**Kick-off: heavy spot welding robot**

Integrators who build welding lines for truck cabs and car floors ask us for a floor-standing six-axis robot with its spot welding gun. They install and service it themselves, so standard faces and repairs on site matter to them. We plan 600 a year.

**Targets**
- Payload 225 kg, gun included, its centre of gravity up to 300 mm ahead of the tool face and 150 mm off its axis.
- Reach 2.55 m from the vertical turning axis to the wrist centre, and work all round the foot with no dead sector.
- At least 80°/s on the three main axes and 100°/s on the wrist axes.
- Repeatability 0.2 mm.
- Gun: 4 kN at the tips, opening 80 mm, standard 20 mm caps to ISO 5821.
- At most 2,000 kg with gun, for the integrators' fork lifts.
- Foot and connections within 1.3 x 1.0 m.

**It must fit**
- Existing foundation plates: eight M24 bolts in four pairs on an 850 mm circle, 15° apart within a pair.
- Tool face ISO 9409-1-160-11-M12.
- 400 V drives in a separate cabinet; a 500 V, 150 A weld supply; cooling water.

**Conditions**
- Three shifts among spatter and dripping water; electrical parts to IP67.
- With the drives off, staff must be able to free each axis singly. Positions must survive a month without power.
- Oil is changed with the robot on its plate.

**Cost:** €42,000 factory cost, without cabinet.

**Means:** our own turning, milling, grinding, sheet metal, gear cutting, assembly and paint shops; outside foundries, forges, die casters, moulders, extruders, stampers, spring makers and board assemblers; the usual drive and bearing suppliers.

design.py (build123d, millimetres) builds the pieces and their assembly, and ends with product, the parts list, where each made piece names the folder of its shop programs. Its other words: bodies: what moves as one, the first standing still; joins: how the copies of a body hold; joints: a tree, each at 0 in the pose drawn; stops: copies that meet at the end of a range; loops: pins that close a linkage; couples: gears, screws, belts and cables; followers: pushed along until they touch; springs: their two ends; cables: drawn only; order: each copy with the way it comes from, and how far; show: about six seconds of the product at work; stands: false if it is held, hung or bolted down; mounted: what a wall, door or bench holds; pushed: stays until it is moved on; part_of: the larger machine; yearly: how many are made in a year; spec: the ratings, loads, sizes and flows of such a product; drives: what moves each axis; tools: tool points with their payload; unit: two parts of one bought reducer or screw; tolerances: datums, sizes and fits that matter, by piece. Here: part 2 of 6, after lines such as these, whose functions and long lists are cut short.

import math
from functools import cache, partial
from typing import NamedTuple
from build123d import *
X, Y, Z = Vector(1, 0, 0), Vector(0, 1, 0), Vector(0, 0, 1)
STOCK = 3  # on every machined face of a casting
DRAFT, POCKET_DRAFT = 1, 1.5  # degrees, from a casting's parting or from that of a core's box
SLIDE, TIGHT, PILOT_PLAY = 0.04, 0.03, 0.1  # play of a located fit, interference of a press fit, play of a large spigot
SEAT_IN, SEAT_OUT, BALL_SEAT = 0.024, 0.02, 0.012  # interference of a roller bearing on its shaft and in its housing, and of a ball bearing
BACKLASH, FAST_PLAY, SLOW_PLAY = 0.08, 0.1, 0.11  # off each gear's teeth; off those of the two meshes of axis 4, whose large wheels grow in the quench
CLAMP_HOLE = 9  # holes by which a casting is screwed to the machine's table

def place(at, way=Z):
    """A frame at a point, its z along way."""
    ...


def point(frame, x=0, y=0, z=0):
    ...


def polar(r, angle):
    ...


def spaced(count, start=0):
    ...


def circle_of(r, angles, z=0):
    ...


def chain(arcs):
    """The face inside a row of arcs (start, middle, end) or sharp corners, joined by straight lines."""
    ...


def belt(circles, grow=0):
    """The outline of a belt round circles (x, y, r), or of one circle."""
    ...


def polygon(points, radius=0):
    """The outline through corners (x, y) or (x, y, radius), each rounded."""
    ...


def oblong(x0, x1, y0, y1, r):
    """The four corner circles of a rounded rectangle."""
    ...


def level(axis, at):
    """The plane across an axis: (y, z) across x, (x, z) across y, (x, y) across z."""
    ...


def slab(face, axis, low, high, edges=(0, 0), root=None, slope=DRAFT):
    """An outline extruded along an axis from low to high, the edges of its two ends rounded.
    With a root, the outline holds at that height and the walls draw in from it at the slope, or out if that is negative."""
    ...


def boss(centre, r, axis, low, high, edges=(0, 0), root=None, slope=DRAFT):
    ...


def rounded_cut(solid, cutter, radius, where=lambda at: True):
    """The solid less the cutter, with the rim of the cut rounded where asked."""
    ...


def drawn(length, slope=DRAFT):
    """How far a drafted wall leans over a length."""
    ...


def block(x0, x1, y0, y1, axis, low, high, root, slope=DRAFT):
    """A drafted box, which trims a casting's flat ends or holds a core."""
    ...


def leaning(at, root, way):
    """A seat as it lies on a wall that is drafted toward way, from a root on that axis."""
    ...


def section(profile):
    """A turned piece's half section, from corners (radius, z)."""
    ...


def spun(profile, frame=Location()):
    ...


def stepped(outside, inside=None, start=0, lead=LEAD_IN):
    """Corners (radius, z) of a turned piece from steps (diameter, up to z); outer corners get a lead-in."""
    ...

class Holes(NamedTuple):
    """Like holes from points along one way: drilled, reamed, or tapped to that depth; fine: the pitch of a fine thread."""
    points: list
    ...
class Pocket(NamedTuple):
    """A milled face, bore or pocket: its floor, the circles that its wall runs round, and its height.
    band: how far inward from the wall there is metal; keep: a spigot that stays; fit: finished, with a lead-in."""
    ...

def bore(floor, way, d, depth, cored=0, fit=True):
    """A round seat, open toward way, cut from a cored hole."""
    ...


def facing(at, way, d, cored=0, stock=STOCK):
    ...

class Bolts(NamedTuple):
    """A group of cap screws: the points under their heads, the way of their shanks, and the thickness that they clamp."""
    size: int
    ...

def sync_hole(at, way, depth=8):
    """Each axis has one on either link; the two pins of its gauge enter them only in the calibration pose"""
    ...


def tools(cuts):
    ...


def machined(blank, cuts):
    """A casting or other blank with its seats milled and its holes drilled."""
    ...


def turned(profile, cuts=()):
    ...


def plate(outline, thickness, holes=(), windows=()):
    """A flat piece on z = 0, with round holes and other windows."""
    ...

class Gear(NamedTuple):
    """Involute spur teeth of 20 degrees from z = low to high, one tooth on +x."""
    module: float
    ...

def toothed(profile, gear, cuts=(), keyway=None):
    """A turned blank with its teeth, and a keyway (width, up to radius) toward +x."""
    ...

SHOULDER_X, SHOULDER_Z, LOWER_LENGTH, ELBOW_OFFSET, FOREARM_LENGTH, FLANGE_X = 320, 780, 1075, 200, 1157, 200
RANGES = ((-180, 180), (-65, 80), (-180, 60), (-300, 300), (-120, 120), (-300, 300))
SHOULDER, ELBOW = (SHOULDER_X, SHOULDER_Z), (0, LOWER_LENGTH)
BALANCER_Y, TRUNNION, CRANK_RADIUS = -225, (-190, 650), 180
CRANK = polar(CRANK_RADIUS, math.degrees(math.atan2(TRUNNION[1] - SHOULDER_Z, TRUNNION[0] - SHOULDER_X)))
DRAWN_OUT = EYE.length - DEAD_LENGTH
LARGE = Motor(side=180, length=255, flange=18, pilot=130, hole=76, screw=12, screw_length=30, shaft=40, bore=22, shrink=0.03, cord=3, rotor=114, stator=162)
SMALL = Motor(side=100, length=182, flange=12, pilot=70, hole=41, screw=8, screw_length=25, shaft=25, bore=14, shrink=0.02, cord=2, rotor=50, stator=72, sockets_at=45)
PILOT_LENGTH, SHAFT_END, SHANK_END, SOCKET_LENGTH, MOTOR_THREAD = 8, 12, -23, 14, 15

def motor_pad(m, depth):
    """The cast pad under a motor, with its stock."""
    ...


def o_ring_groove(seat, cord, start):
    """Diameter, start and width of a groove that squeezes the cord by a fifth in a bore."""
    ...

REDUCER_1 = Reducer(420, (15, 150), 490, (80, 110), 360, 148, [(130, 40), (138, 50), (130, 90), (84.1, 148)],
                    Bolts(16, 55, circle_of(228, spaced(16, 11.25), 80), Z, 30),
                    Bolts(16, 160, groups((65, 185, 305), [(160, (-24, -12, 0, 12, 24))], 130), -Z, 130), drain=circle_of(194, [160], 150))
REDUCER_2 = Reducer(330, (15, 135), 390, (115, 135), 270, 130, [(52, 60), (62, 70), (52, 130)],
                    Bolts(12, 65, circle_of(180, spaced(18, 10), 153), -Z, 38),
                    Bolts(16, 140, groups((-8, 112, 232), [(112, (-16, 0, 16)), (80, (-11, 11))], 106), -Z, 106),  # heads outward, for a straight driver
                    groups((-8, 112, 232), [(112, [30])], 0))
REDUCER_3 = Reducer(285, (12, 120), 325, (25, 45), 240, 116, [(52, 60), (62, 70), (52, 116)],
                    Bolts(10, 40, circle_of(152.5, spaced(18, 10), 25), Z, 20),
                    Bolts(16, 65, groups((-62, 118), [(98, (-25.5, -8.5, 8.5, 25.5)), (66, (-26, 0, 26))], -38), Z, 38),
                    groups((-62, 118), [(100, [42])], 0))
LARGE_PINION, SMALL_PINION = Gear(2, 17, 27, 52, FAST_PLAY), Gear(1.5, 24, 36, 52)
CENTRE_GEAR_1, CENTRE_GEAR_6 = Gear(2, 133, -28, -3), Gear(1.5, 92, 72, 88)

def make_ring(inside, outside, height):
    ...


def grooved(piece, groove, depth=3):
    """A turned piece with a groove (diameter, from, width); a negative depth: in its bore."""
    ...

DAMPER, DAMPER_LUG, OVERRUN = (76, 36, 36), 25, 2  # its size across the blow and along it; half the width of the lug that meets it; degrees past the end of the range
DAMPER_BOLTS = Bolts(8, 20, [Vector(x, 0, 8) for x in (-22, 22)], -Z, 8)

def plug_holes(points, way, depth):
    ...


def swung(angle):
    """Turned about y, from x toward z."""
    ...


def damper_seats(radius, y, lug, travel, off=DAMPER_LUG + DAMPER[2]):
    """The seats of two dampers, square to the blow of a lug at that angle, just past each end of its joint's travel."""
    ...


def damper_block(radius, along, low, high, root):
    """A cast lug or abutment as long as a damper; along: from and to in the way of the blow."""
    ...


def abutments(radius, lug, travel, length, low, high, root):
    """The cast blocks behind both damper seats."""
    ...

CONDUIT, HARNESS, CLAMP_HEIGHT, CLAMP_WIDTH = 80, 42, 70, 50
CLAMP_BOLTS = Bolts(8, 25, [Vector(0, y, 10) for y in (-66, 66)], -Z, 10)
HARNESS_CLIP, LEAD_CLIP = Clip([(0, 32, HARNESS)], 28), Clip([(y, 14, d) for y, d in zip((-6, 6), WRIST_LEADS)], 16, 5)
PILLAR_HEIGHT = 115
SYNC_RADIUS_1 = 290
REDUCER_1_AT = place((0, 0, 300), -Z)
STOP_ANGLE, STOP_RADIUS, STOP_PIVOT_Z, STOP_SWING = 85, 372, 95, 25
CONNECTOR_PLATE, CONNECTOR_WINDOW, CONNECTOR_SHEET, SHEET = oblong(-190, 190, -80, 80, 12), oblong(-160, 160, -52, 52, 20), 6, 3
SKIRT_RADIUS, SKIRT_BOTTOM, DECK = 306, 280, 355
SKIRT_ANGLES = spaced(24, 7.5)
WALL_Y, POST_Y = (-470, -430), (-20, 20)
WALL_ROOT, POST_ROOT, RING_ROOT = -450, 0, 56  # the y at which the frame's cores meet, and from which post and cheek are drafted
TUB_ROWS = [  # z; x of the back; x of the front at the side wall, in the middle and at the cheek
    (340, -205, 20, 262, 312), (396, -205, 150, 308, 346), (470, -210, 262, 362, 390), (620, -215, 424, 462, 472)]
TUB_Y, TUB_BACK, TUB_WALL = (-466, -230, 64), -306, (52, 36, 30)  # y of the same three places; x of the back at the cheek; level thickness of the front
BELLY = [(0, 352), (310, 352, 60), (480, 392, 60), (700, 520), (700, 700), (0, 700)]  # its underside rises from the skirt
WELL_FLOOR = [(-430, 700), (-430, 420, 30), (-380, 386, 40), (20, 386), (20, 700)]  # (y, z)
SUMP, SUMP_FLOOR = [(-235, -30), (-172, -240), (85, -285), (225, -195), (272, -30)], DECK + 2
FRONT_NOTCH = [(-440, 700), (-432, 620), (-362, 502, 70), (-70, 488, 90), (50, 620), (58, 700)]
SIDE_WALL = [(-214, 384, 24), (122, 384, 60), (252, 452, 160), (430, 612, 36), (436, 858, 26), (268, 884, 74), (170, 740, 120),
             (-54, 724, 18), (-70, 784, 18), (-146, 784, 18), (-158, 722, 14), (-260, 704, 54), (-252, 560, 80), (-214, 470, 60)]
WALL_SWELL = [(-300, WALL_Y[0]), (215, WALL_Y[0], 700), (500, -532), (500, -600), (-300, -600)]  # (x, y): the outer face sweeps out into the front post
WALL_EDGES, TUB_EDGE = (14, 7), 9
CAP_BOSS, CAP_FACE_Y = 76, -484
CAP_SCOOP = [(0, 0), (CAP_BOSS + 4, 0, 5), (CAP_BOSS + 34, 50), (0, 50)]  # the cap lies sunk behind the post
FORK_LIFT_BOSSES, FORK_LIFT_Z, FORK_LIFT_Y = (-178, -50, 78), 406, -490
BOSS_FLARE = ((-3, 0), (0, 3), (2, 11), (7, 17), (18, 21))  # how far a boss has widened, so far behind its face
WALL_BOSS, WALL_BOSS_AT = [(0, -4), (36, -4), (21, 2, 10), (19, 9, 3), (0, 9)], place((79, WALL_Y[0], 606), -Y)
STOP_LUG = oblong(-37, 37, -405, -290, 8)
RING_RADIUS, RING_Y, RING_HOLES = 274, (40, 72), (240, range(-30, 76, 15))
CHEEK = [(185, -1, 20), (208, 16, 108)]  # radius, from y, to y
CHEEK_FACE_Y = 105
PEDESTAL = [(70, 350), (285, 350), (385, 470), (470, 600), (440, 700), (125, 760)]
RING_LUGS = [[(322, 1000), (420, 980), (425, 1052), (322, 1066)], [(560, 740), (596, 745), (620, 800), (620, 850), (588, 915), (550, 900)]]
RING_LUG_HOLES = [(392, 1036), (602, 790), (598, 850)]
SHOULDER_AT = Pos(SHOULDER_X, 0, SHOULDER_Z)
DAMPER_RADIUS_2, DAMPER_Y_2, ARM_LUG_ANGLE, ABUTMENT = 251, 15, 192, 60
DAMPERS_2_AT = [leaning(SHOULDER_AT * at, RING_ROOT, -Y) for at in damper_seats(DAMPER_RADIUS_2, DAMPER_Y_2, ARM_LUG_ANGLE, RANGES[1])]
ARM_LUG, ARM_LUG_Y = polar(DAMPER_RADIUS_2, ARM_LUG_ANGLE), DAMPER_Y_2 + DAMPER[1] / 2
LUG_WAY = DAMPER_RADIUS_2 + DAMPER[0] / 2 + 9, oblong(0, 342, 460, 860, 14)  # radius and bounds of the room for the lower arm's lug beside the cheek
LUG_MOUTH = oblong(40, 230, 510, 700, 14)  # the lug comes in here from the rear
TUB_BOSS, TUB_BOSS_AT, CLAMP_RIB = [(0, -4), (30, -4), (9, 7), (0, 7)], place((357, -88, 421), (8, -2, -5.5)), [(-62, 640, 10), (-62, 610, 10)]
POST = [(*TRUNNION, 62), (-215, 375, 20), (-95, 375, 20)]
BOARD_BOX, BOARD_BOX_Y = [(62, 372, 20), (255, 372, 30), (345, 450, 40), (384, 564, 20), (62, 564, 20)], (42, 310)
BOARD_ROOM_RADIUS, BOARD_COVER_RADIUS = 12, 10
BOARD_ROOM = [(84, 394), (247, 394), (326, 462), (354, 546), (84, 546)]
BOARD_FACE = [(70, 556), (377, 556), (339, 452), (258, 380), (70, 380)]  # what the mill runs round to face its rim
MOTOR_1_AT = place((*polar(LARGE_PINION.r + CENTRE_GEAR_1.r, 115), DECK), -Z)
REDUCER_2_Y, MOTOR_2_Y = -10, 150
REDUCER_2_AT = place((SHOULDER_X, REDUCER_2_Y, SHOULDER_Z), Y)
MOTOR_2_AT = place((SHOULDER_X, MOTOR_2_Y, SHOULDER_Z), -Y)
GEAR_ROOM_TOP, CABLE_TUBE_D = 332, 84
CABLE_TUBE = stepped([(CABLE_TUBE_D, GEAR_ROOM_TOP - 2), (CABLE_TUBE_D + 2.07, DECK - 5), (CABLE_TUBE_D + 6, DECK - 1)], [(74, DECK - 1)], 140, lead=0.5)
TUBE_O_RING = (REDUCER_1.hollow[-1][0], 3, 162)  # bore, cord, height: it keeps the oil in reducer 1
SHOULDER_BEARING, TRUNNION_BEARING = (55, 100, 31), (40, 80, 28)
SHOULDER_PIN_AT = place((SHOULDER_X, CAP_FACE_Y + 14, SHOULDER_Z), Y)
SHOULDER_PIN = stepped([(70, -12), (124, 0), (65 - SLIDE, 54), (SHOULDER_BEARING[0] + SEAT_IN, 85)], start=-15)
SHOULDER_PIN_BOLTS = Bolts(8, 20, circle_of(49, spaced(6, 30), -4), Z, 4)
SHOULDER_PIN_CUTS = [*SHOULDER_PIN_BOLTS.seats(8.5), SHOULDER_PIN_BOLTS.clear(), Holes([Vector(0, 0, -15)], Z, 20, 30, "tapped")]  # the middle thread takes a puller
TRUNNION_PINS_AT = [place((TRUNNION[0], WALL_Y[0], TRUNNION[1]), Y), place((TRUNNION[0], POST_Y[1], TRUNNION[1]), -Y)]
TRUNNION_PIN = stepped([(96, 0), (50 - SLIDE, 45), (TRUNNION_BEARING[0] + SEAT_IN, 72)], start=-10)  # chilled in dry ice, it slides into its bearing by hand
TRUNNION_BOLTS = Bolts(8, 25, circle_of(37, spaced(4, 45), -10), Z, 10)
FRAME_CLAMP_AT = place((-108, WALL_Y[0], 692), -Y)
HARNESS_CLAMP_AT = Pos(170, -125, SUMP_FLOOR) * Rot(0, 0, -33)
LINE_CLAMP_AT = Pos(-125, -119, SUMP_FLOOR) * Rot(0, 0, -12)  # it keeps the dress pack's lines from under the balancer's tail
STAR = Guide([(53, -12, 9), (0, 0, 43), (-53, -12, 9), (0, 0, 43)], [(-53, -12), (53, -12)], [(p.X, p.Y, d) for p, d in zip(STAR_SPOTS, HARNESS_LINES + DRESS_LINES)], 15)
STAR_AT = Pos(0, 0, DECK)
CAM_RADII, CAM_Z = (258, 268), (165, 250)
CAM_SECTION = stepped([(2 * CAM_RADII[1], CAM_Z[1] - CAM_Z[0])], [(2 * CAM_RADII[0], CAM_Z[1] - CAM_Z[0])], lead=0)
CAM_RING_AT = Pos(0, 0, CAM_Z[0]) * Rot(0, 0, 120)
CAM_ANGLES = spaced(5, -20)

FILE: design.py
CAM_BRACKET = (26, 49, 34)  # width, leg down the ring, leg under the skirt
CAM_BRACKETS_AT = [Rot(0, 0, a) * Pos(CAM_RADII[1], 0, SKIRT_BOTTOM) for a in CAM_ANGLES]
CAM_HANGER_BOLTS = Bolts(6, 12, [Vector(23, 0, -SHEET)], Z, SHEET)
CAM_RING_BOLTS = Bolts(6, 12, [Vector(SHEET, 0, -39)], -X, SHEET)
CAM_RING_HOLES = [CAM_RING_BOLTS.tapped(12).to(CAM_RING_AT.inverse() * at) for at in CAM_BRACKETS_AT]

BOARD_SHEET, GASKET = 4, (3, 2.4)  # the gasket free and squeezed
BOARD_COVER_AT = place((0, BOARD_BOX_Y[1] + GASKET[1], 0), Y)  # drawn in (x, -z)
BOARD_COVER = [(x, -z) for x, z in ((65, 375), (254, 375), (342, 452), (380, 561), (65, 561))]
BOARD_SCREWS = [(74, 384), (249, 384), (292, 420), (334, 456), (350, 505), (366, 553), (293, 554), (220, 554), (147, 554), (74, 553), (74, 469)]
BOARD_COVER_BOLTS = Bolts(6, 16, [Vector(x, -z, BOARD_SHEET) for x, z in BOARD_SCREWS], -Z, BOARD_SHEET + GASKET[1])
GUARD, GUARD_SHEET, GUARD_SLOT = oblong(97, 243, -436, -376, 6), 6, 10  # the brake buttons lie sunk in its slot
GUARD_BOLTS = Bolts(6, 25, [Vector(x, -384, BOARD_SHEET + GUARD_SHEET) for x in (136, 204)], -Z, BOARD_COVER_BOLTS.grip + GUARD_SHEET)
COVER_HOLES = [BOARD_COVER_BOLTS.clear(), GUARD_BOLTS.clear()]
MEASURE_BOARD, BRAKE_BOARD, BOARD_THICKNESS, STANDOFF = (150, 90), (140, 50), 1.6, (4.2, 14)
MEASURE_BOARD_AT = Pos(170, -497, BOARD_SHEET - STANDOFF[1]) * Rot(180, 0, 0)
BRAKE_BOARD_AT = Pos(170, -423, BOARD_SHEET - STANDOFF[1] - BOARD_THICKNESS)
BUTTONS, KEY_HEIGHT = [Vector(x, 8) for x in range(-57, 58, 19)], 5  # axes 1 to 6 and the gun
BATTERY, BATTERY_AT = (56, 60, 80), place((292, -508, 0), -Z)  # seven 4/3 A cells, 18 x 67
SEALING_WASHER, WASHER_SQUEEZED = (4, 7, 1.25), 1  # under the battery's screws, whose heads stand outside
BATTERY_BOLTS = Bolts(4, 12, [Vector(0, y, -BOARD_SHEET - WASHER_SQUEEZED) for y in (-20, 20)], Z, BOARD_SHEET + WASHER_SQUEEZED)
BOARD_CABLE_HOLE, BUTTON_HOLE = ((140, 470), 30), 14
GROMMET_AT = place((BOARD_CABLE_HOLE[0][0], 18, BOARD_CABLE_HOLE[0][1]), Y)
RESOLVER_CABLE, BOARD_CABLE = 6, 9
GROMMET_HOLES = list(zip(circle_of(18, spaced(8)), [RESOLVER_CABLE] * 6 + [BOARD_CABLE] * 2))


def board_bolts(size):
    return Bolts(3, 8, [Vector(i * (size[0] / 2 - 5), j * (size[1] / 2 - 5)) for i in (-1, 0, 1) for j in (-1, 1)], Z, BOARD_THICKNESS)


BOARD_BOLTS = [board_bolts(size).to(Pos(at.position.X, at.position.Y, BRAKE_BOARD_AT.position.Z)) for size, at in ((MEASURE_BOARD, MEASURE_BOARD_AT), (BRAKE_BOARD, BRAKE_BOARD_AT))]
FRAME_PLUG = plug_holes([Vector(x, y, SUMP_FLOOR) for x, y in ((24, -112), (66, -94))], -Z, 30)  # one to fill, one to vent and dip
STOP_RING_HOLES = Holes([Vector(SHOULDER_X + x, RING_Y[0], SHOULDER_Z + z) for x, z in (polar(RING_HOLES[0], a) for a in RING_HOLES[1])], Y, 12, 36, "tapped")
SYNC_ANGLE_2 = -47
SYNC_MARK = Holes([Vector(172, CHEEK[0][1], 0)], Y, 3, 1).to(SHOULDER_AT * swung(SYNC_ANGLE_2))  # the sync plate's notch points at it in the calibration pose
FRAME_CLAMPING = Holes(circle_of(236, (220, 280, 340), SUMP_FLOOR) + circle_of(255, [150], SUMP_FLOOR), -Z, CLAMP_HOLE, 82)
WALL_CLAMPING = Holes([Vector(x, WALL_Y[0], 583) for x in (-58, -34)], Y, CLAMP_HOLE, 44)
FRAME_CUTS = [
    FRAME_CLAMPING,
    facing((0, 0, 292), -Z, 396, 350), bore((0, 0, 300), -Z, REDUCER_1.carrier, 8, 270),
    bore((0, 0, GEAR_ROOM_TOP), -Z, CENTRE_GEAR_1.tip + 8, GEAR_ROOM_TOP - 300, 74, fit=False),
    bore((*list(MOTOR_1_AT.position)[:2], GEAR_ROOM_TOP), -Z, 46, GEAR_ROOM_TOP - 300, fit=False),
    *[cut.to(MOTOR_1_AT) for cut in LARGE.seat(DECK - GEAR_ROOM_TOP)],
    facing(point(STAR_AT, 0, STAR.screws[0][1]), Z, 128, 50), STAR.bolts().tapped().to(STAR_AT),
    bore((0, 0, DECK - 5), Z, CABLE_TUBE_D + 8, 5.5, 76, fit=False), bore((0, 0, GEAR_ROOM_TOP - 1), Z, CABLE_TUBE_D + 2, DECK - GEAR_ROOM_TOP - 4, 78),
    facing((SHOULDER_X, CHEEK_FACE_Y, SHOULDER_Z), Y, REDUCER_2.flange + 4, 320), bore((SHOULDER_X, -2, SHOULDER_Z), Y, REDUCER_2.body, CHEEK_FACE_Y + 2, 322),
    bore(SHOULDER_PIN_AT.position, -Y, 128, 14.5, 56, fit=False), bore((SHOULDER_X, WALL_Y[1] + 1, SHOULDER_Z), -Y, 65, 41, 57),
    *[cut.to(at) for at in TRUNNION_PINS_AT for cut in (facing((0, 0, 0), -Z, 108, 40), bore((0, 0, 41), -Z, 50, 41, 44), TRUNNION_BOLTS.tapped())],
    REDUCER_1.output_bolts.tapped().to(REDUCER_1_AT), REDUCER_2.case_bolts.tapped().to(REDUCER_2_AT),
    SHOULDER_PIN_BOLTS.tapped().to(SHOULDER_PIN_AT), *[CLAMP_BOLTS.tapped().to(at) for at in (FRAME_CLAMP_AT, HARNESS_CLAMP_AT, LINE_CLAMP_AT)],
    Pocket(place((0, BOARD_BOX_Y[1], 0), Y), [(x, -z, 12) for x, z in BOARD_FACE], STOCK + 0.5, band=34), *[bolts.tapped().to(BOARD_COVER_AT) for bolts in (BOARD_COVER_BOLTS, GUARD_BOLTS)],
    sync_hole((SYNC_RADIUS_1, 0, SKIRT_BOTTOM), Z), SYNC_MARK,
    sync_hole((SHOULDER_X + ARM_LUG[0], RING_Y[1], SHOULDER_Z + ARM_LUG[1]), -Y, RING_Y[1] - RING_Y[0] + 1),  # right through: one pin passes it into the lower arm's
    Holes([Vector(x, RING_Y[0], z) for x, z in RING_LUG_HOLES], Y, 10, 21, "tapped"),
    *[CAM_HANGER_BOLTS.tapped().to(at) for at in CAM_BRACKETS_AT], STOP_RING_HOLES, FRAME_PLUG, *[DAMPER_BOLTS.tapped().to(at) for at in DAMPERS_2_AT],
    *[Holes(circle_of(SKIRT_RADIUS, [a], 318), -Vector(polar(1, a)), 12, 20, "tapped") for a in SKIRT_ANGLES if not 250 < a < 280],  # for bolt-on stops
    Holes([Vector(x, FORK_LIFT_Y, FORK_LIFT_Z) for x in FORK_LIFT_BOSSES[::2]], Y, 20, 36, "tapped"),
    WALL_CLAMPING, Holes([Z * WALL_BOSS[-1][1]], -Z, 10, 20, "tapped").to(WALL_BOSS_AT),
    Holes([Z * TUB_BOSS[-1][1]], -Z, 8, 10, "tapped").to(TUB_BOSS_AT),
]


def tub_section(row, inside):
    z, back, *front = row
    arc = [Vector(x - wall * inside, y) for x, y, wall in zip(front, TUB_Y, TUB_WALL)]
    return level("z", z) * chain([arc, [Vector(TUB_BACK - 200 * inside, TUB_Y[2])], [Vector(back - 200 * inside, TUB_Y[0])]])


def tub_body(inside=0):
    """The bowl that flares from the skirt to the side wall and the cheek, or what lies a share of its wall in it."""
    return Solid.make_loft([tub_section(row, inside).outer_wire() for row in evenly(TUB_ROWS, 56)])


def side_wall():
    wall = rounded_cut(slab(polygon(SIDE_WALL), "y", -540, WALL_Y[1], (0, WALL_EDGES[1]), WALL_Y[1]),
                       slab(polygon(WALL_SWELL), "z", 300, 950), WALL_EDGES[0])
    with BuildPart() as sculpted:
        add(wall)
        add(spun([(0, -20), (CAP_BOSS + 16, -20), (CAP_BOSS - 6, 2), (0, 2)], place((SHOULDER_X, CAP_FACE_Y, SHOULDER_Z), -Y)))
        add(spun(CAP_SCOOP, place((SHOULDER_X, CAP_FACE_Y, SHOULDER_Z), -Y)), mode=Mode.SUBTRACT)
        add([spun(WALL_BOSS, WALL_BOSS_AT), slab(belt(CLAMP_RIB), "y", WALL_Y[0] - 7, WALL_ROOT, (5, 0), WALL_ROOT)])
    return sculpted.part


def fork_lift_boss(x):
    """It flares up and sideways into the wall, and runs out under the tub's floor."""
    rows = [*BOSS_FLARE, (2, 36), (-14, 58)]
    return Solid.make_loft([(level("y", FORK_LIFT_Y + deep) * belt([(x, FORK_LIFT_Z + max(wider - 2, 0), 29), (x, FORK_LIFT_Z + 16 + max(wider, 0), 24)], wider)).outer_wire()
                            for wider, deep in rows], ruled=True)


@cache
def frame_casting():
    box_mouth = BOARD_BOX_Y[1] + STOCK
    with BuildPart() as tub:
        add(rounded_cut(tub_body(), slab(polygon(FRONT_NOTCH), "x", -600, 600), TUB_EDGE, lambda at: at.X > 0 and at.Z < TUB_ROWS[-1][0] - 1) & spun(BELLY))
        add(tub_body(inside=1) & slab(polygon(WELL_FLOOR), "x", -600, 600), mode=Mode.SUBTRACT)
        add(slab(polygon(SUMP, 30), "z", SUMP_FLOOR, 400, (8, 0), SUMP_FLOOR, -POCKET_DRAFT), mode=Mode.SUBTRACT)
        add(slab(polygon([(-420, 15), (90, 15), (90, 100), (-420, 100)]), "z", DECK - 10, 700), mode=Mode.SUBTRACT)
    with BuildPart() as cheek:
        add(boss(SHOULDER, RING_RADIUS, "y", *RING_Y, (5, 8), RING_ROOT))
        add([slab(polygon(lug, 12), "y", RING_Y[0] + 1, RING_Y[1] - 1, (4, 4), RING_ROOT) for lug in RING_LUGS])
        add(spun([(199, 30), (224, 30), (220, 49), (200, 49)], place((SHOULDER_X, 0, SHOULDER_Z), Y)), mode=Mode.SUBTRACT)
        add([boss(SHOULDER, r, "y", low, high, (7, 0), min(high, RING_ROOT)) for r, low, high in CHEEK])
        add(slab(polygon(PEDESTAL, 30), "y", 18, 68, (8, 8), RING_ROOT))
    with BuildSketch() as skirt:
        RegularPolygon(SKIRT_RADIUS, len(SKIRT_ANGLES), major_radius=False)
        with PolarLocations(SKIRT_RADIUS + 5, len(SKIRT_ANGLES)):
            Circle(6, mode=Mode.SUBTRACT)
    with BuildPart() as casting:
        add(slab(skirt.sketch.face(), "z", SKIRT_BOTTOM, DECK, root=DECK))
        add(MOTOR_1_AT * motor_pad(LARGE, 5))
        add(Rot(0, 0, STOP_ANGLE - 90) * slab(belt(STOP_LUG), "z", SKIRT_BOTTOM + 2, 385, (5, 0), 385))
        add(tub.part)
        add(side_wall())
        add([*map(fork_lift_boss, FORK_LIFT_BOSSES), spun(TUB_BOSS, TUB_BOSS_AT)])
        add(cheek.part)
        add(slab(belt(POST), "y", POST_Y[0], POST_Y[1] - 1, (6, 6), POST_ROOT))
        add([at * boss((0, 0), 52, "z", -STOCK, 10, root=10) for at in TRUNNION_PINS_AT])
        for way in (belt([(*SHOULDER, LUG_WAY[0])]) & belt(LUG_WAY[1]), belt(LUG_MOUTH)):
            add(slab(way.face(), "y", 0, ARM_LUG_Y + 3, root=ARM_LUG_Y + 3, slope=-DRAFT) - boss(SHOULDER, CHEEK[1][0] + 1, "y", 0, RING_ROOT, root=RING_ROOT), mode=Mode.SUBTRACT)
        add([SHOULDER_AT * part for part in abutments(DAMPER_RADIUS_2, ARM_LUG_ANGLE, RANGES[1], ABUTMENT, DAMPER_Y_2 - DAMPER[1] / 2, RING_Y[1] - 6, RING_ROOT)])
        add(slab(polygon(BOARD_BOX), "y", BOARD_BOX_Y[0], box_mouth, root=box_mouth, slope=-DRAFT))
        add(slab(polygon(BOARD_ROOM, BOARD_ROOM_RADIUS), "y", RING_ROOT + 4, box_mouth, root=box_mouth), mode=Mode.SUBTRACT)
        add(boss(*BOARD_CABLE_HOLE, "y", 0, 100, root=RING_ROOT, slope=-DRAFT), mode=Mode.SUBTRACT)
        add(spun([(0, 270), (268, 270), (262, 296), (240, 318), (205, 318), (196, 289), (177, 289), (176.5, 297), (136, 297), (135, GEAR_ROOM_TOP - STOCK),
                  (40, GEAR_ROOM_TOP - STOCK), (39, DECK + STOCK), (78, DECK + STOCK), (90, 400), (0, 400)]), mode=Mode.SUBTRACT)
        add(MOTOR_1_AT * boss((0, 0), LARGE.pilot / 2 - STOCK + 0.5, "z", -10, DECK - GEAR_ROOM_TOP + 4, root=-10), mode=Mode.SUBTRACT)
        add([boss(SHOULDER, REDUCER_2.body / 2 - STOCK - 0.5, "y", -5, 120, root=RING_ROOT, slope=-DRAFT),
             boss(SHOULDER, 212, "y", CHEEK_FACE_Y + STOCK, box_mouth + 5, root=CHEEK_FACE_Y + STOCK, slope=-DRAFT)], mode=Mode.SUBTRACT)
        add([boss(centre, r, "y", root - 40, root + 40, root=root, slope=-POCKET_DRAFT) for centre, r, root in ((SHOULDER, 29, WALL_ROOT), (TRUNNION, 22, WALL_ROOT), (TRUNNION, 22, POST_ROOT))], mode=Mode.SUBTRACT)
    return casting.part


def make_frame():
    return machined(frame_casting(), FRAME_CUTS)


def make_cable_tube():
    return grooved(turned(CABLE_TUBE), o_ring_groove(*TUBE_O_RING))


def make_cam_ring():
    return turned(CAM_SECTION, CAM_RING_HOLES)


def make_cam_bracket():
    width, down, along = CAM_BRACKET
    with BuildPart() as bracket:
        add(slab(polygon([(0, 0, 2 * SHEET), (0, -down), (SHEET, -down), (SHEET, -SHEET, SHEET), (along, -SHEET), (along, 0)]), "y", -width / 2, width / 2))
        add(tools([CAM_HANGER_BOLTS.clear(), CAM_RING_BOLTS.clear()]), mode=Mode.SUBTRACT)
    return bracket.part


def pinion_profile(motor, gear):
    return stepped([(motor.bore + motor.shrink, SHAFT_END), (motor.bore + 4, gear.low), (gear.tip, gear.high)], start=SHANK_END, lead=0.5)


def make_large_pinion():
    return toothed(pinion_profile(LARGE, LARGE_PINION), LARGE_PINION)


def make_small_pinion():
    return toothed(pinion_profile(SMALL, SMALL_PINION), SMALL_PINION)


def make_shoulder_pin():
    return turned(SHOULDER_PIN, SHOULDER_PIN_CUTS)


def make_trunnion_pin():
    return turned(TRUNNION_PIN, [TRUNNION_BOLTS.clear()])


# The motor flange closes reducer 2 and carries motor 2; it is drawn from the motor's face inward
FLANGE_RIM = (MOTOR_2_Y - REDUCER_2_Y - REDUCER_2.case_bolts.heads[0].Z, MOTOR_2_Y - REDUCER_2_Y - REDUCER_2.rim[1])
FLANGE_BOLTS = REDUCER_2.case_bolts.to(MOTOR_2_AT.inverse() * REDUCER_2_AT)
FLANGE_PLUGS = plug_holes(circle_of(108, (80, 260), FLANGE_RIM[0]), Z, 22)
FLANGE_SPIGOT = (244, REDUCER_2.carrier - SLIDE, 4)  # inside, outside, height: it centres the flange, and so the motor, in the reducer's case
FLANGE_PARTING = FLANGE_RIM[1] - 1
MOTOR_FLANGE_CUTS = [
    Pocket(place((0, 0, FLANGE_RIM[1]), Z), [(0, 0, REDUCER_2.flange / 2 + 3)], FLANGE_SPIGOT[2] + STOCK + 0.5, keep=FLANGE_SPIGOT[1], fit=True),
    facing((0, 0, FLANGE_RIM[1] + FLANGE_SPIGOT[2]), Z, REDUCER_2.carrier + 12, FLANGE_SPIGOT[0] - 6), *LARGE.seat(FLANGE_RIM[1] - 1.5),
    facing((0, 0, FLANGE_RIM[0]), -Z, REDUCER_2.flange + 6, 332)._replace(keep=334), FLANGE_BOLTS.clear(), FLANGE_PLUGS,
]


@cache
def motor_flange_casting():
    r, (top, under) = REDUCER_2.flange / 2, FLANGE_RIM
    inside, outside, crest = FLANGE_SPIGOT[0] / 2, REDUCER_2.carrier / 2 + STOCK, under + FLANGE_SPIGOT[2] + STOCK
    with BuildPart() as casting:
        revolve(section([(0, top), (168, top), (169, top - STOCK), (r - 0.5, top - STOCK), (r, FLANGE_PARTING), (r - 0.2, under + STOCK),
                         (outside + 0.5, under + STOCK), (outside, crest), (inside, crest), (inside - 1, FLANGE_PARTING), (0, FLANGE_PARTING)]), Axis.Z)
        add(motor_pad(LARGE, top + 1))
        add(boss((0, 0), LARGE.pilot / 2 - STOCK - 0.5, "z", -10, FLANGE_PARTING, root=FLANGE_PARTING, slope=-POCKET_DRAFT), mode=Mode.SUBTRACT)
    return casting.part


def make_motor_flange():
    return machined(motor_flange_casting(), MOTOR_FLANGE_CUTS)


def make_board_cover():
    return plate(polygon(BOARD_COVER, BOARD_COVER_RADIUS), BOARD_SHEET,
                 [*COVER_HOLES, BATTERY_BOLTS.clear().to(BATTERY_AT), Holes(BUTTONS, Z, BUTTON_HOLE, 1).to(BRAKE_BOARD_AT),
                  *[b.clear()._replace(d=STANDOFF[0]) for b in BOARD_BOLTS]])


def make_board_gasket():
    return plate(polygon(BOARD_COVER, BOARD_COVER_RADIUS), GASKET[0], COVER_HOLES, [polygon([(x, -z) for x, z in BOARD_ROOM], BOARD_ROOM_RADIUS)])


def make_button_guard():
    ends = [point(BRAKE_BOARD_AT, *p) for p in (BUTTONS[0], BUTTONS[-1])]
    return plate(belt(GUARD), GUARD_SHEET, [GUARD_BOLTS.clear()], [belt([(p.X, p.Y, GUARD_SLOT) for p in ends])])


def make_button_cap():
    """It is pushed into its hole in the cover, whose outside is z = 0; its stem presses the switch."""
    r, stem = BUTTON_HOLE / 2 + 0.4, KEY_HEIGHT + 0.3 - STANDOFF[1]
    return turned([(r - 1.5, -BOARD_SHEET - 1), (r + 0.5, -BOARD_SHEET - 1), (r + 0.5, -BOARD_SHEET), (r, -BOARD_SHEET), (r, 0),
                   (r + 1.3, 0), (r + 1, 2), (r - 2, 4), (0, 4), (0, stem), (2, stem), (2.5, 2.5), (r - 1.5, 1.5)])


def make_grommet():
    """It closes the board room, and grips each cable in a hole of its own."""
    return turned(stepped([(2 * BOARD_CABLE_HOLE[1] + 12, 0), (2 * BOARD_CABLE_HOLE[1] + 3, 30)], start=-4, lead=1.5), [Holes([p - Z * 4], Z, d, 35) for p, d in GROMMET_HOLES])


def make_board(size):
    return plate(belt(oblong(-size[0] / 2, size[0] / 2, -size[1] / 2, size[1] / 2, 2)), BOARD_THICKNESS, [board_bolts(size).clear()._replace(d=3.2)])


def make_measurement_board():
    return make_board(MEASURE_BOARD)


def make_brake_board():
    return make_board(BRAKE_BOARD)


# ---------------------------------------------------------------- lower arm

ARM_Y, ARM_WALL, ARM_PARTING = -420, 14, -275  # the creases of its front and back lie in the parting
ARM_ROWS = [  # z; x of the back; x of the front at the outer face, at the crease and at the inner face; y of the inner face
    (-120, -66, 52, 90, 84, -13), (-60, -94, 112, 152, 138, -13), (0, -103, 148, 190, 174, -13), (58, -92, 171, 215, 198, -13), (160, -58, 186, 228, 208, -13),
    (290, -24, 178, 218, 199, -30), (440, -80, 129, 185, 165, -82), (610, -150, 80, 139, 125, -143), (790, -201, 54, 109, 104, -196),
    (930, -217, 59, 107, 104, -221), (1036, -202, 74, 120, 117, -223), (1150, -140, 80, 128, 125, -223),
]
LEFT_ROOT, RIGHT_ROOT, ELBOW_ROOT = -37, -383, -232  # the y at which cores end against its ears
LEFT_EAR, LEFT_EAR_Y = [(0, 0, 163), (110, 135, 92)], (-45, -10)
LUG_WEB, LUG_WEB_Y = [(130, 0, 58), (DAMPER_RADIUS_2, 0, 52)], (-57, -12)  # it carries the stop lug, whose blow comes beside it and twists it
RIGHT_EAR, RIGHT_EAR_Y = [(0, 0, 98), (28, 0, 104)], (-421, -375)
# The body runs out into the right ear, and into a root that lies within the left ear; the mouth arches between the two
LEFT_EAR_ROOT, EAR_FLARE = [(0, 0, 98), (40, 0, 108)], [(480, 330, 20), (-140, 330, 20)]
MOUTH = [(RIGHT_EAR_Y[1], -200), (LEFT_EAR_Y[0] + 2, -200), (LEFT_EAR_Y[0] + 2, 62, 62), (-190, 74, 420), (RIGHT_EAR_Y[1], 38, 56)]  # (y, z)
RIGHT_EAR_BACKING = [(-440, -200), (-369, -200), (-369, 90, 80), (-412, 240), (-440, 240)]  # (y, z): inside, the wall thickens toward the ear
ELBOW_BACKING = [(100, 900), (200, 900), (200, 1200), (88, 1200), (88, 980, 200)]  # (x, z): inside, the front wall thickens toward the elbow's ear
CROWN = [(-445, 985), (-400, 1030, 45), (-282, 1046, 60), (-250, 1112, 12), (-200, 1112), (-200, 1300), (-445, 1300)]  # (y, z): the upper end sweeps up into the elbow's ear
ARM_RIM = 9  # radius of both rims
CRANK_LUG, CRANK_GAP, LUG_WIDTH = [(*CRANK, 52), (-5, 130, 62)], 51, 30
CRANK_CHEEK = 72  # the milled faces between which the rod end's ball lies
LUG_ROOTS = [BALANCER_Y + side * (CRANK_GAP + LUG_WIDTH) / 2 for side in (-1, 1)]
CRANK_RIBS = [[(-61, 90, 14), (8, 92, 14)], [(-31, 180, 12), (30, 172, 12)]]  # from ear to ear: they take the balancer's pull off the back wall
ELBOW_EAR, ELBOW_EAR_Y = [(*ELBOW, 146), (-122, 1030, 96), (-120, 1000, 92)], (-261, -220)
ELBOW_NOTCH = [(-40, 1130, 150), (-30, 1026, 86)]
ARM_CLAMP_AT = Location(Plane((-20, ARM_Y - 4, 900), x_dir=Z, z_dir=-Y))
ARM_BOSSES, PILLAR_BOSSES = [(-89, 530), (110, 300)], [(66, 352), (-125, 880)]
ARM_BOSS = [(0, -12), (22, -12), (21.5, -0.5), (15.2, 2, 5), (15, 10, 3), (0, 10)]  # blended into the outer face
PILLAR_BOLTS = Bolts(10, 40, [Vector(x, ARM_Y - 10, z) for x, z in PILLAR_BOSSES], Y, ARM_WALL + 10)
PILLARS_AT = [Location(Plane(p + Y * PILLAR_BOLTS.grip, x_dir=Z, z_dir=Y)) for p in PILLAR_BOLTS.heads]
PILLAR_THREAD = Holes([Vector()], Z, PILLAR_BOLTS.size, 20, "tapped")
ELBOW_CLIP_AT = Pos(0, 0, LOWER_LENGTH) * swung(160) * Location(Plane((95, ELBOW_EAR_Y[0], 0), x_dir=-Z, z_dir=-Y))
DAMPER_RADIUS_3, DAMPER_Y_3, HOUSING_LUG_ANGLE, ARM_ABUTMENT = 210, -196, 25, 105

DAMPERS_3_AT = [leaning(Pos(0, 0, LOWER_LENGTH) * at, ELBOW_ROOT, Y) for at in damper_seats(DAMPER_RADIUS_3, DAMPER_Y_3, HOUSING_LUG_ANGLE, RANGES[2])]
HOUSING_LUG, HOUSING_LUG_Y = polar(DAMPER_RADIUS_3, HOUSING_LUG_ANGLE), DAMPER_Y_3 - DAMPER[1] / 2
SYNC_3 = polar(DAMPER_RADIUS_3 + 22, HOUSING_LUG_ANGLE - RANGES[2][1] - 30)
SYNC_PLATE, SYNC_PLATE_AT = (52, 26, 2), swung(SYNC_ANGLE_2) * place((138, LEFT_EAR_Y[0], 0), -Y) * Rot(0, 0, 90)  # length, width, thickness
SYNC_PLATE_BOLTS = Bolts(4, 10, [Vector(x, 0, SYNC_PLATE[2]) for x in (-18, 18)], -Z, SYNC_PLATE[2])
OUTPUT_2_AT = place((0, REDUCER_2_Y, 0), Y)
REDUCER_3_Y, MOTOR_3_Y = -220, -70
OUTPUT_3_AT = place((0, REDUCER_3_Y, LOWER_LENGTH), Y)
SHOULDER_BEARING_AT = place((0, ARM_Y + 4, 0), Y)
CRANK_PIN_AT = place((CRANK[0], BALANCER_Y - CRANK_GAP / 2 - LUG_WIDTH, CRANK[1]), Y)
CRANK_PIN = stepped([(92, 0), (50 - SLIDE, CRANK_GAP + 2 * LUG_WIDTH)], start=-8)
CRANK_BOLTS = Bolts(8, 20, circle_of(37, (45, 225), -8), Z, 8)
ARM_CLAMPING = Holes([Vector(-20, ARM_Y - 2, z) for z in (600, 700, 800)] + [Vector(x, ARM_Y - 2, z) for x, z in ((78, 308), (20, 260))], Y, CLAMP_HOLE, 420)
CRANK_FACES = [facing((CRANK[0], BALANCER_Y + side * CRANK_GAP / 2, CRANK[1]), -Y * side, CRANK_CHEEK + 4) for side in (-1, 1)]
LOWER_ARM_CUTS = [
    ARM_CLAMPING, *CRANK_FACES,
    facing((0, -5, 0), Y, 304, 260), bore(OUTPUT_2_AT.position, Y, REDUCER_2.carrier, 5, 100),
    facing((0, -215, LOWER_LENGTH), Y, 280, 230), bore(OUTPUT_3_AT.position, Y, REDUCER_3.carrier, 5, 70),
    bore(point(SHOULDER_BEARING_AT, z=SHOULDER_BEARING[2]), -Y, SHOULDER_BEARING[1] - SEAT_OUT, SHOULDER_BEARING[2] + 5, 86),
    *[cut.to(CRANK_PIN_AT) for cut in (facing((0, 0, 0), -Z, 100, 40), bore((0, 0, CRANK_GAP + 2 * LUG_WIDTH + 1), -Z, 50, CRANK_GAP + 2 * LUG_WIDTH + 1, 44), CRANK_BOLTS.tapped())],
    *[seat.to(OUTPUT_3_AT) for seat in REDUCER_3.output_bolts.seats()], REDUCER_3.output_bolts.clear().to(OUTPUT_3_AT),
    REDUCER_2.output_bolts.tapped(40).to(OUTPUT_2_AT), CLAMP_BOLTS.tapped(23).to(ARM_CLAMP_AT),
    PILLAR_BOLTS.clear(), HARNESS_CLIP.bolts().tapped().to(ELBOW_CLIP_AT),
    Holes([Vector(x, ARM_Y - 10, z) for x, z in ARM_BOSSES], Y, 10, 16, "tapped"), *[DAMPER_BOLTS.tapped().to(at) for at in DAMPERS_3_AT],
    *REDUCER_2.dowel_slots(OUTPUT_2_AT), *REDUCER_3.dowel_slots(OUTPUT_3_AT), SYNC_PLATE_BOLTS.tapped().to(SYNC_PLATE_AT),
    sync_hole((ARM_LUG[0], ARM_LUG_Y, ARM_LUG[1]), -Y), sync_hole((SYNC_3[0], DAMPER_Y_3 + DAMPER[1] / 2, LOWER_LENGTH + SYNC_3[1]), -Y),
]


def evenly(rows, step):
    """Rows at even steps of their first size, on curves that pass through the given ones and never overshoot them."""
    rates = [[(v - u) / (b[0] - a[0]) for u, v in zip(a, b)] for a, b in zip(rows, rows[1:])]
    slopes = [rates[0], *([2 * p * q / (p + q) if p * q > 0 else 0 for p, q in zip(a, b)] for a, b in zip(rates, rates[1:])), rates[-1]]
    count, even = round((rows[-1][0] - rows[0][0]) / step), []
    for i in range(count + 1):
        at = rows[0][0] + (rows[-1][0] - rows[0][0]) * i / count
        k = sum(row[0] < at for row in rows[1:-1])
        h = rows[k + 1][0] - rows[k][0]
        t = (at - rows[k][0]) / h
        even.append([a + (b - a) * t * t * (3 - 2 * t) + h * t * (1 - t) * (p * (1 - t) - q * t) for a, b, p, q in zip(rows[k], rows[k + 1], slopes[k], slopes[k + 1])])
    return even


def arm_section(row, wall=0):
    z, back, outer, crease, inner, inner_y = row
    r, wide, low, high = 24, 40, ARM_Y + 24, inner_y - 24
    circles = [(back + r + drawn(ARM_PARTING - low), low, r), (outer - r, low, r), (crease - wide, ARM_PARTING, wide),
               (inner - r, high, r), (back + r + drawn(high - ARM_PARTING), high, r), (back + r, ARM_PARTING, r)]
    return level("z", z) * belt(circles, -wall)


def arm_body(wall=0):
    """The arm's outside, or what lies a wall's thickness in it."""
    return Solid.make_loft([arm_section(row, wall).outer_wire() for row in evenly(ARM_ROWS, 70)])


def arm_room():
    return (arm_body(ARM_WALL) - slab(polygon(RIGHT_EAR_BACKING), "x", -300, 300)
            - slab(polygon(ELBOW_BACKING), "y", ARM_Y, 0, root=ARM_PARTING, slope=-POCKET_DRAFT))


def arm_skin():
    """The body with its ears' outline, its mouth and its crown."""
    middle = MOUTH[3][0]
    with BuildPart() as ends:
        add(slab(belt(RIGHT_EAR + EAR_FLARE), "y", RIGHT_EAR_Y[0], middle, (16, 0), middle))
        add(slab(belt(LEFT_EAR_ROOT + EAR_FLARE), "y", middle, 0))
        add(slab(belt(oblong(-400, 600, 200, 1300, 10)), "y", ARM_Y - 20, 20))
    skin = arm_body()
    for outline in (MOUTH, CROWN):
        skin = rounded_cut(skin, slab(polygon(outline), "x", -400, 400), ARM_RIM, lambda at: at.Z > ARM_ROWS[0][0] + 1)
    return skin & ends.part


@cache
def lower_arm_casting():
    with BuildPart() as casting:
        add(arm_skin())
        add(ARM_CLAMP_AT * slab(belt(oblong(-29, 29, -81, 81, 10)), "z", -60, 0, root=-60))
        add(arm_room(), mode=Mode.SUBTRACT)
        add(slab(belt(ELBOW_NOTCH), "y", ARM_Y - 10, ARM_Y + 60, root=ARM_Y + ARM_WALL - 2, slope=-POCKET_DRAFT), mode=Mode.SUBTRACT)
        add(slab(belt(LEFT_EAR), "y", *LEFT_EAR_Y, (7, 5), LEFT_ROOT))
        add(slab(belt(ELBOW_EAR), "y", *ELBOW_EAR_Y, (14, 6), ELBOW_ROOT))  # well rounded, for the harness
        add([boss((0, 0), 150, "y", -20, -5 + STOCK, root=-20), boss(ELBOW, 138, "y", ELBOW_ROOT, -215 + STOCK, root=ELBOW_ROOT)])
        add([slab(belt(rib), "y", RIGHT_EAR_Y[0] + 11, LEFT_EAR_Y[1] - 13, root=LUG_ROOTS[0]) for rib in CRANK_RIBS])
        for side, root in zip((-1, 1), LUG_ROOTS):
            face = BALANCER_Y + side * CRANK_GAP / 2
            add(slab(belt(CRANK_LUG), "y", *sorted((face + side, face + side * LUG_WIDTH)), (4, 4), root))
            add(boss(CRANK, CRANK_CHEEK / 2, "y", *sorted((face - side * STOCK, root)), root=root))
        add(CRANK_PIN_AT * boss((0, 0), 47, "z", -STOCK, 5, root=5))
        add([spun(ARM_BOSS, place((x, ARM_Y, z), -Y)) for x, z in ARM_BOSSES + PILLAR_BOSSES])
        add(swung(ARM_LUG_ANGLE) * slab(belt(LUG_WEB), "y", *LUG_WEB_Y, (4, 4), LEFT_ROOT))
        add(swung(ARM_LUG_ANGLE) * damper_block(DAMPER_RADIUS_2, (-DAMPER_LUG, DAMPER_LUG), LEFT_ROOT, ARM_LUG_Y, LEFT_ROOT))
        add([Pos(0, 0, LOWER_LENGTH) * part for part in abutments(DAMPER_RADIUS_3, HOUSING_LUG_ANGLE, RANGES[2], ARM_ABUTMENT, ELBOW_ROOT, DAMPER_Y_3 + DAMPER[1] / 2, ELBOW_ROOT)])
        holes = [((0, 0), 44, -430, -360, RIGHT_ROOT), ((0, 0), 55, -36, 5, -36), (ELBOW, 40, -230, -205, -230), *[(CRANK, 22, root - 22, root + 22, root) for root in LUG_ROOTS]]
        add([boss(centre, r, "y", low, high, root=root, slope=-POCKET_DRAFT) for centre, r, low, high, root in holes], mode=Mode.SUBTRACT)
    return casting.part


def make_lower_arm():
    return machined(lower_arm_casting(), LOWER_ARM_CUTS)


def make_pillar():
    with BuildPart() as pillar:
        add(boss((0, 0), 14, "z", 0, PILLAR_HEIGHT))
        add(boss((0, PILLAR_HEIGHT), HARNESS / 2 + 7, "x", -16, 16, (3, 3)))
        add([boss((0, PILLAR_HEIGHT), HARNESS / 2, "x", -20, 20), *PILLAR_THREAD.solids()], mode=Mode.SUBTRACT)
    return pillar.part


def make_sync_plate():
    """Its notch marks the calibration pose of axis 2."""
    length, width, thickness = SYNC_PLATE
    return plate(belt(oblong(-length / 2, length / 2, -width / 2, width / 2, 4)), thickness, [SYNC_PLATE_BOLTS.clear()],
                 [polygon([(-3, -width / 2 - 1), (3, -width / 2 - 1), (0, 5 - width / 2, 0.5)])])


def make_crank_pin():
    return turned(CRANK_PIN, [CRANK_BOLTS.clear()])


# ---------------------------------------------------------------- balancer: turned pieces lie along its x, from the trunnions

ALONG_X = place((0, 0, 0), X)
SHELL_REAR, SHELL_FLOOR, SHELL_NOSE, SHELL_BORE, SHELL_OUTSIDE, SHELL_FLANGE, TRUNNION_FACE = -275, 215, 240, 300, 330, 348, 200
ROD_D, ROD_BORE, GUIDE_D, RING_D, PISTON_FACE = 70, 42, 36, 85, -243
ROD_ENDS, BUSH_ENDS = (-241, 255), (120, 150)
SHELL_BOLTS = Bolts(8, 35, circle_of(162, spaced(12, 15), SHELL_REAR - 20), Z, 20)
BALANCER_COVER = stepped([(SHELL_FLANGE, SHELL_REAR), (SHELL_BORE - 0.1, SHELL_REAR + 4)], [(GUIDE_D - 1, SHELL_REAR + 4)], SHELL_REAR - 20, lead=1)
GUIDE_TUBE = stepped([(GUIDE_D - 1 + 2 * TIGHT, SHELL_REAR + 4), (GUIDE_D, BUSH_ENDS[0]), (GUIDE_D - 2 + 2 * TIGHT, BUSH_ENDS[1])], [(26, BUSH_ENDS[1])], SHELL_REAR - 20, lead=0.3)
GUIDE_BUSH = stepped([(ROD_BORE - 0.3, BUSH_ENDS[1])], [(GUIDE_D - 2, BUSH_ENDS[1])], BUSH_ENDS[0])
RING_GROOVE = (RING_D - 3.5, SHELL_NOSE, 3.15)  # DIN 471: diameter, from, width
GUIDE_RING = stepped([(RING_D + 12, SHELL_FLOOR), (RING_D + 2 * TIGHT, SHELL_NOSE + 8)], [(ROD_D + 0.15, SHELL_NOSE + 8)], SHELL_FLOOR - 8)
SPRING_SEATS, SEAT_HEIGHT = (120, 219, 235), 14  # a hub inside the core spring, and a ring between the inner and the outer spring
PISTON = stepped([(SHELL_BORE - 4, PISTON_FACE), (SPRING_SEATS[2], PISTON_FACE + SEAT_HEIGHT), (SPRING_SEATS[0], PISTON_FACE + 42)], [(ROD_D, PISTON_FACE + 42)], SHELL_REAR + 4.5, lead=1)
SPANNER_HOLES = Holes(circle_of(46, spaced(4, 45), PISTON_FACE + 42), -Z, CLAMP_HOLE, 72)  # a pin spanner tightens the piston on its rod
PISTON_CUTS = [SPANNER_HOLES, Pocket(Pos(0, 0, PISTON_FACE), [(0, 0, SPRING_SEATS[1] / 2)], SEAT_HEIGHT + 0.5, keep=SPRING_SEATS[0])]
# The cover is closed in a guarded press. Long screws in place of these two push the piston off it and hold the springs, so that the crank pin goes in and out unloaded.
JACK_BOLTS = Bolts(12, 20, circle_of(105, (0, 180), SHELL_REAR - 20), Z, 0)
BALANCER_COVER_HOLES = [SHELL_BOLTS.clear(), JACK_BOLTS.tapped(28)]
PISTON_ROD = stepped([(ROD_D, ROD_ENDS[1])], [(ROD_BORE, ROD_ENDS[1] - 75), (45, ROD_ENDS[1])], ROD_ENDS[0], lead=0.5)
PISTON_THREAD, EYE_THREAD = (ROD_D, 2, ROD_ENDS[0], PISTON_FACE + 46), (45, 1.5, ROD_ENDS[1], ROD_ENDS[1] - 75)  # diameter, pitch, from, to
SPRING_LENGTH = SHELL_FLOOR - PISTON_FACE - DRAWN_OUT
ROD_NUT = (65, 10)  # outside, height: it locks the rod end, by whose thread the piston is set clear of the cover
SPRINGS = {"outer": dict(wire=28, outer=294, active_coils=6, free_length=570, hand="right"),
           "inner": dict(wire=24, outer=216, active_coils=8, free_length=520, hand="left"),
           "core": dict(wire=19, outer=160, active_coils=10.5, free_length=510, hand="right")}
VENTS = Holes([Vector(SHELL_NOSE, *polar(64, a)) for a in spaced(6, 90)], -X, 8, 28)
LIFTING_LUG, LUG_HOLES = [(28, 186, 22), (0, 160, 10), (56, 160, 10)], Holes([Vector(28, -12, z) for z in (-190, 190)], Y, 10, 26)
SHELL_CUTS = [
    VENTS, LUG_HOLES,
    facing((SHELL_REAR, 0, 0), -X, SHELL_FLANGE + 6, 286, STOCK + 3.5), bore((SHELL_REAR + 8, 0, 0), -X, SHELL_BORE, 8, 292),
    facing((SHELL_NOSE, 0, 0), X, 112, 70, STOCK + 1), bore((SHELL_FLOOR - 1, 0, 0), X, RING_D, SHELL_NOSE - SHELL_FLOOR + 1, 76),
    *[cut for s in (-1, 1) for cut in (facing((0, s * TRUNNION_FACE, 0), Y * s, 124, 66), bore((0, s * (TRUNNION_FACE - 28), 0), Y * s, TRUNNION_BEARING[1] - SEAT_OUT, 28, 56))],
    SHELL_BOLTS.tapped().to(ALONG_X),
]
TRUNNION_BEARINGS_AT = [place((0, s * (TRUNNION_FACE - 28), 0), Y * s) for s in (-1, 1)]


@cache
def shell_casting():
    rear, r, flange = SHELL_REAR - STOCK, SHELL_OUTSIDE / 2, SHELL_FLANGE / 2
    with BuildPart() as casting:
        add(spun([(0, rear - 5), (flange, rear - 5), (flange, rear + 34, 6), (r, rear + 50, 10), (r, SHELL_NOSE + 1, 28), (0, SHELL_NOSE + 1)], ALONG_X)
            & block(rear - drawn(flange), SHELL_NOSE, -200, 200, "y", -200, 200, 0))  # cast lying, so its ends are drafted
        add(boss((0, 0), 54, "x", SHELL_FLOOR, SHELL_NOSE + 9) & block(0, SHELL_NOSE + STOCK + 1, -60, 60, "y", -60, 60, 0))
        add(boss((0, 0), 59, "y", -TRUNNION_FACE - STOCK, 0, root=-TRUNNION_FACE - STOCK, slope=-DRAFT))
        add(boss((0, 0), 59, "y", 0, TRUNNION_FACE + STOCK, root=TRUNNION_FACE + STOCK, slope=-DRAFT))
        add([Rot(a, 0, 0) * slab(belt(LIFTING_LUG), "y", -12, 12, (3, 3), 0) for a in (0, 180)])
        add(spun([(0, rear - 9), (SHELL_BORE / 2 - STOCK, rear - 9), (SHELL_BORE / 2 - STOCK, rear + 8), (SHELL_BORE / 2 + 1, rear + 12), (SHELL_BORE / 2 + 1, SHELL_FLOOR, 6),
                  (RING_D / 2 - STOCK, SHELL_FLOOR), (RING_D / 2 - STOCK - 0.5, SHELL_NOSE + 9), (0, SHELL_NOSE + 9)], ALONG_X), mode=Mode.SUBTRACT)
        for inside, outside in ((RING_D + 15, SPRING_SEATS[0] - 1), (SPRING_SEATS[1] + 1, SPRING_SEATS[2] - 1)):
            add(spun([(inside / 2, SHELL_FLOOR + 1), (inside / 2 + 1, SHELL_FLOOR - SEAT_HEIGHT), (outside / 2 - 1, SHELL_FLOOR - SEAT_HEIGHT), (outside / 2, SHELL_FLOOR + 1)], ALONG_X))
        add([boss((0, 0), 32, "y", *sorted((s * (TRUNNION_FACE - 31), s * (TRUNNION_FACE + 9))), root=s * (TRUNNION_FACE - 31), slope=-POCKET_DRAFT) for s in (-1, 1)], mode=Mode.SUBTRACT)
    return casting.part


def make_balancer_shell():
    return machined(shell_casting(), SHELL_CUTS)


def make_balancer_cover():
    return turned(BALANCER_COVER, BALANCER_COVER_HOLES)


def make_guide_tube():
    return turned(GUIDE_TUBE)


def make_guide_bush():
    return turned(GUIDE_BUSH)


def make_guide_ring():
    return grooved(turned(GUIDE_RING), RING_GROOVE)


def make_piston():
    return turned(PISTON, PISTON_CUTS)


def make_piston_rod():
    return turned(PISTON_ROD)


def make_spring(which):
    spring = SPRINGS[which]
    return make_ring(spring["outer"] - 2 * spring["wire"], spring["outer"], SPRING_LENGTH)


def make_outer_spring():
    return make_spring("outer")


def make_inner_spring():
    return make_spring("inner")


def make_core_spring():
    return make_spring("core")


ROD_END, ROD_END_LENGTH = (50, 75, 112), 160


def make_rod_end():
    """Its eye about y, its shank toward -x."""
    with BuildPart() as end:
        add(boss((0, 0), ROD_END[2] / 2, "y", -18, 18, (3, 3)))
        add(boss((0, 0), EYE_THREAD[0] / 2, "x", -ROD_END_LENGTH, -48))
        Sphere(ROD_END[1] / 2 + 0.02, mode=Mode.SUBTRACT)
    return end.part


def make_rod_end_ball():
    with BuildPart() as ball:
        Sphere(ROD_END[1] / 2)
        add(boss((0, 0), 50, "y", 0.1 - CRANK_GAP / 2, CRANK_GAP / 2 - 0.1), mode=Mode.INTERSECT)
        add(boss((0, 0), ROD_END[0] / 2, "y", -40, 40), mode=Mode.SUBTRACT)
    return ball.part


# ---------------------------------------------------------------- arm housing, axes 3 and 4

REDUCER_3_AT, MOTOR_3_AT = place((0, REDUCER_3_Y, 0), Y), place((0, MOTOR_3_Y, 0), -Y)
BARREL_RADIUS, BARREL_FACE_Y, BARREL_FLOOR_Y = 175, -175, -97
NOSE_X, GEAR_FACE_X, GEAR_FLOOR_X, GEAR_JOINT_X = 150, -123, -150, -245
HOUSING_ROWS = [(-130, 128, 30), (-60, 120, 26), (10, 114, 20), (90, 107, 9), (NOSE_X + STOCK, 103, 0)]  # x, radius, rise of its middle
TUBE_WALL, TUBE_NECK = 18, 67  # the room follows the outside at an even wall; radius of the cored necks behind the bearings
CASE_FRONT, MOTOR_4_STOCK = -122, 9  # at the parting, y = 0: x of the gear case's front, and the height of the motor's pad over it
LAY_WHEEL, LAY_PINION, FOREARM_WHEEL = Gear(2, 107, -176, -153, FAST_PLAY), Gear(3, 15, -237, -178, SLOW_PLAY, 0.4), Gear(3, 99, -235, -179, SLOW_PLAY, -0.4)
TRAIN_ANGLE = -7
LAY = polar(LAY_PINION.r + FOREARM_WHEEL.r, TRAIN_ANGLE)
MOTOR_4 = polar(LAY_PINION.r + FOREARM_WHEEL.r + LAY_WHEEL.r + LARGE_PINION.r, TRAIN_ANGLE)
TUBE_AXIS = Pos(0, 0, ELBOW_OFFSET)
MOTOR_4_AT = TUBE_AXIS * place((GEAR_FACE_X, *MOTOR_4), -X)
GEAR_CASE, GEAR_CASE_WALL = [(0, 0, 172), (*MOTOR_4, 122)], 18
FRONT_BEARING, REAR_BEARING, LAY_BEARING, FRONT_BEARING_X = (120, 165, 29), (110, 150, 25), (25, 52, 16), 87
FRONT_SEAL, FRONT_SEAL_X, REAR_SEAL, REAR_SEAL_X = (170, 190, 15), 133, (95, 120, 12), -274
FRONT_RELIEF, REAR_RELIEF, LAY_RELIEF = (155, 6), (141, 6), (45, 3)  # room for the cage behind each cup's shoulder: diameter, depth
# Both sleeves are pressed in with their marks turned alike, to where the slow mesh has 0.05 of play at its tightest place; drawn in the middle of their range
ECCENTRIC, THROW = 62, 0.2  # outside; from the bore's middle to the outside's
ACROSS_TRAIN = Vector(0, *polar(1, TRAIN_ANGLE + 90))
SLEEVE_SEAT = list(Vector(0, *LAY) + ACROSS_TRAIN * THROW)[1:]
GEAR_COVER_RIM, HOOD_RADIUS, HOOD_END = 14, 108, -390  # the hood passes the balancer's tail with the lower arm right back
GEAR_COVER_BOLTS = Bolts(8, 30, [Vector(GEAR_JOINT_X - GEAR_COVER_RIM, *polar(163, TRAIN_ANGLE + a)) for a in range(90, 271, 45)]
                         + [Vector(GEAR_JOINT_X - GEAR_COVER_RIM, *MOTOR_4) + Vector(0, *polar(113, TRAIN_ANGLE + a)) for a in (-78, -28, 28, 78)]
                         + [Vector(GEAR_JOINT_X - GEAR_COVER_RIM, *polar(138, TRAIN_ANGLE + a)) + Vector(0, *MOTOR_4) / 2 for a in (-80, 80)], X, GEAR_COVER_RIM)
GEAR_DOWELS, DOWEL = [Vector(GEAR_JOINT_X, *polar(163, TRAIN_ANGLE + 157)), Vector(GEAR_JOINT_X, *polar(math.hypot(*MOTOR_4) + 113, TRAIN_ANGLE))], (8, 20)
PAD_TOP = 330  # at the pad's crease, in the parting
TOP_CLAMP_AT = Pos(118, 18, PAD_TOP - 4)
HOUSING_CLIP_AT = leaning(Pos(45, -70, PAD_TOP) * Rot(0, 0, 90), 0, -Y)  # it holds the harness after axis 3, behind the conduit
HOUSING_EARS = [polar(188, a) for a in (-50, -130)]
HOUSING_CLAMPING = Holes([Vector(x, MOTOR_3_Y - 30, z) for x, z in HOUSING_EARS], -Y, CLAMP_HOLE, 30)
ANVIL_HOLE = (LAY[0], ELBOW_OFFSET + LAY[1], MOTOR_4_STOCK)  # a drift backs the lay shaft through it while the rear bearing is pressed on


def case_plugs(spots, depth):
    return plug_holes([Vector(CASE_FRONT + pad - drawn(y), y, z) for y, z, pad in spots], -X, depth)


ANVIL_PLUG = case_plugs([ANVIL_HOLE], 20)
HOUSING_PLUGS = [case_plugs([(152, 285, 0), (150, 100, MOTOR_4_STOCK), (118, 84, MOTOR_4_STOCK)], 39),
                 plug_holes([Vector(x, MOTOR_3_Y - STOCK, z) for x, z in ((0, -115), (115, 0))], -Y, 28)]
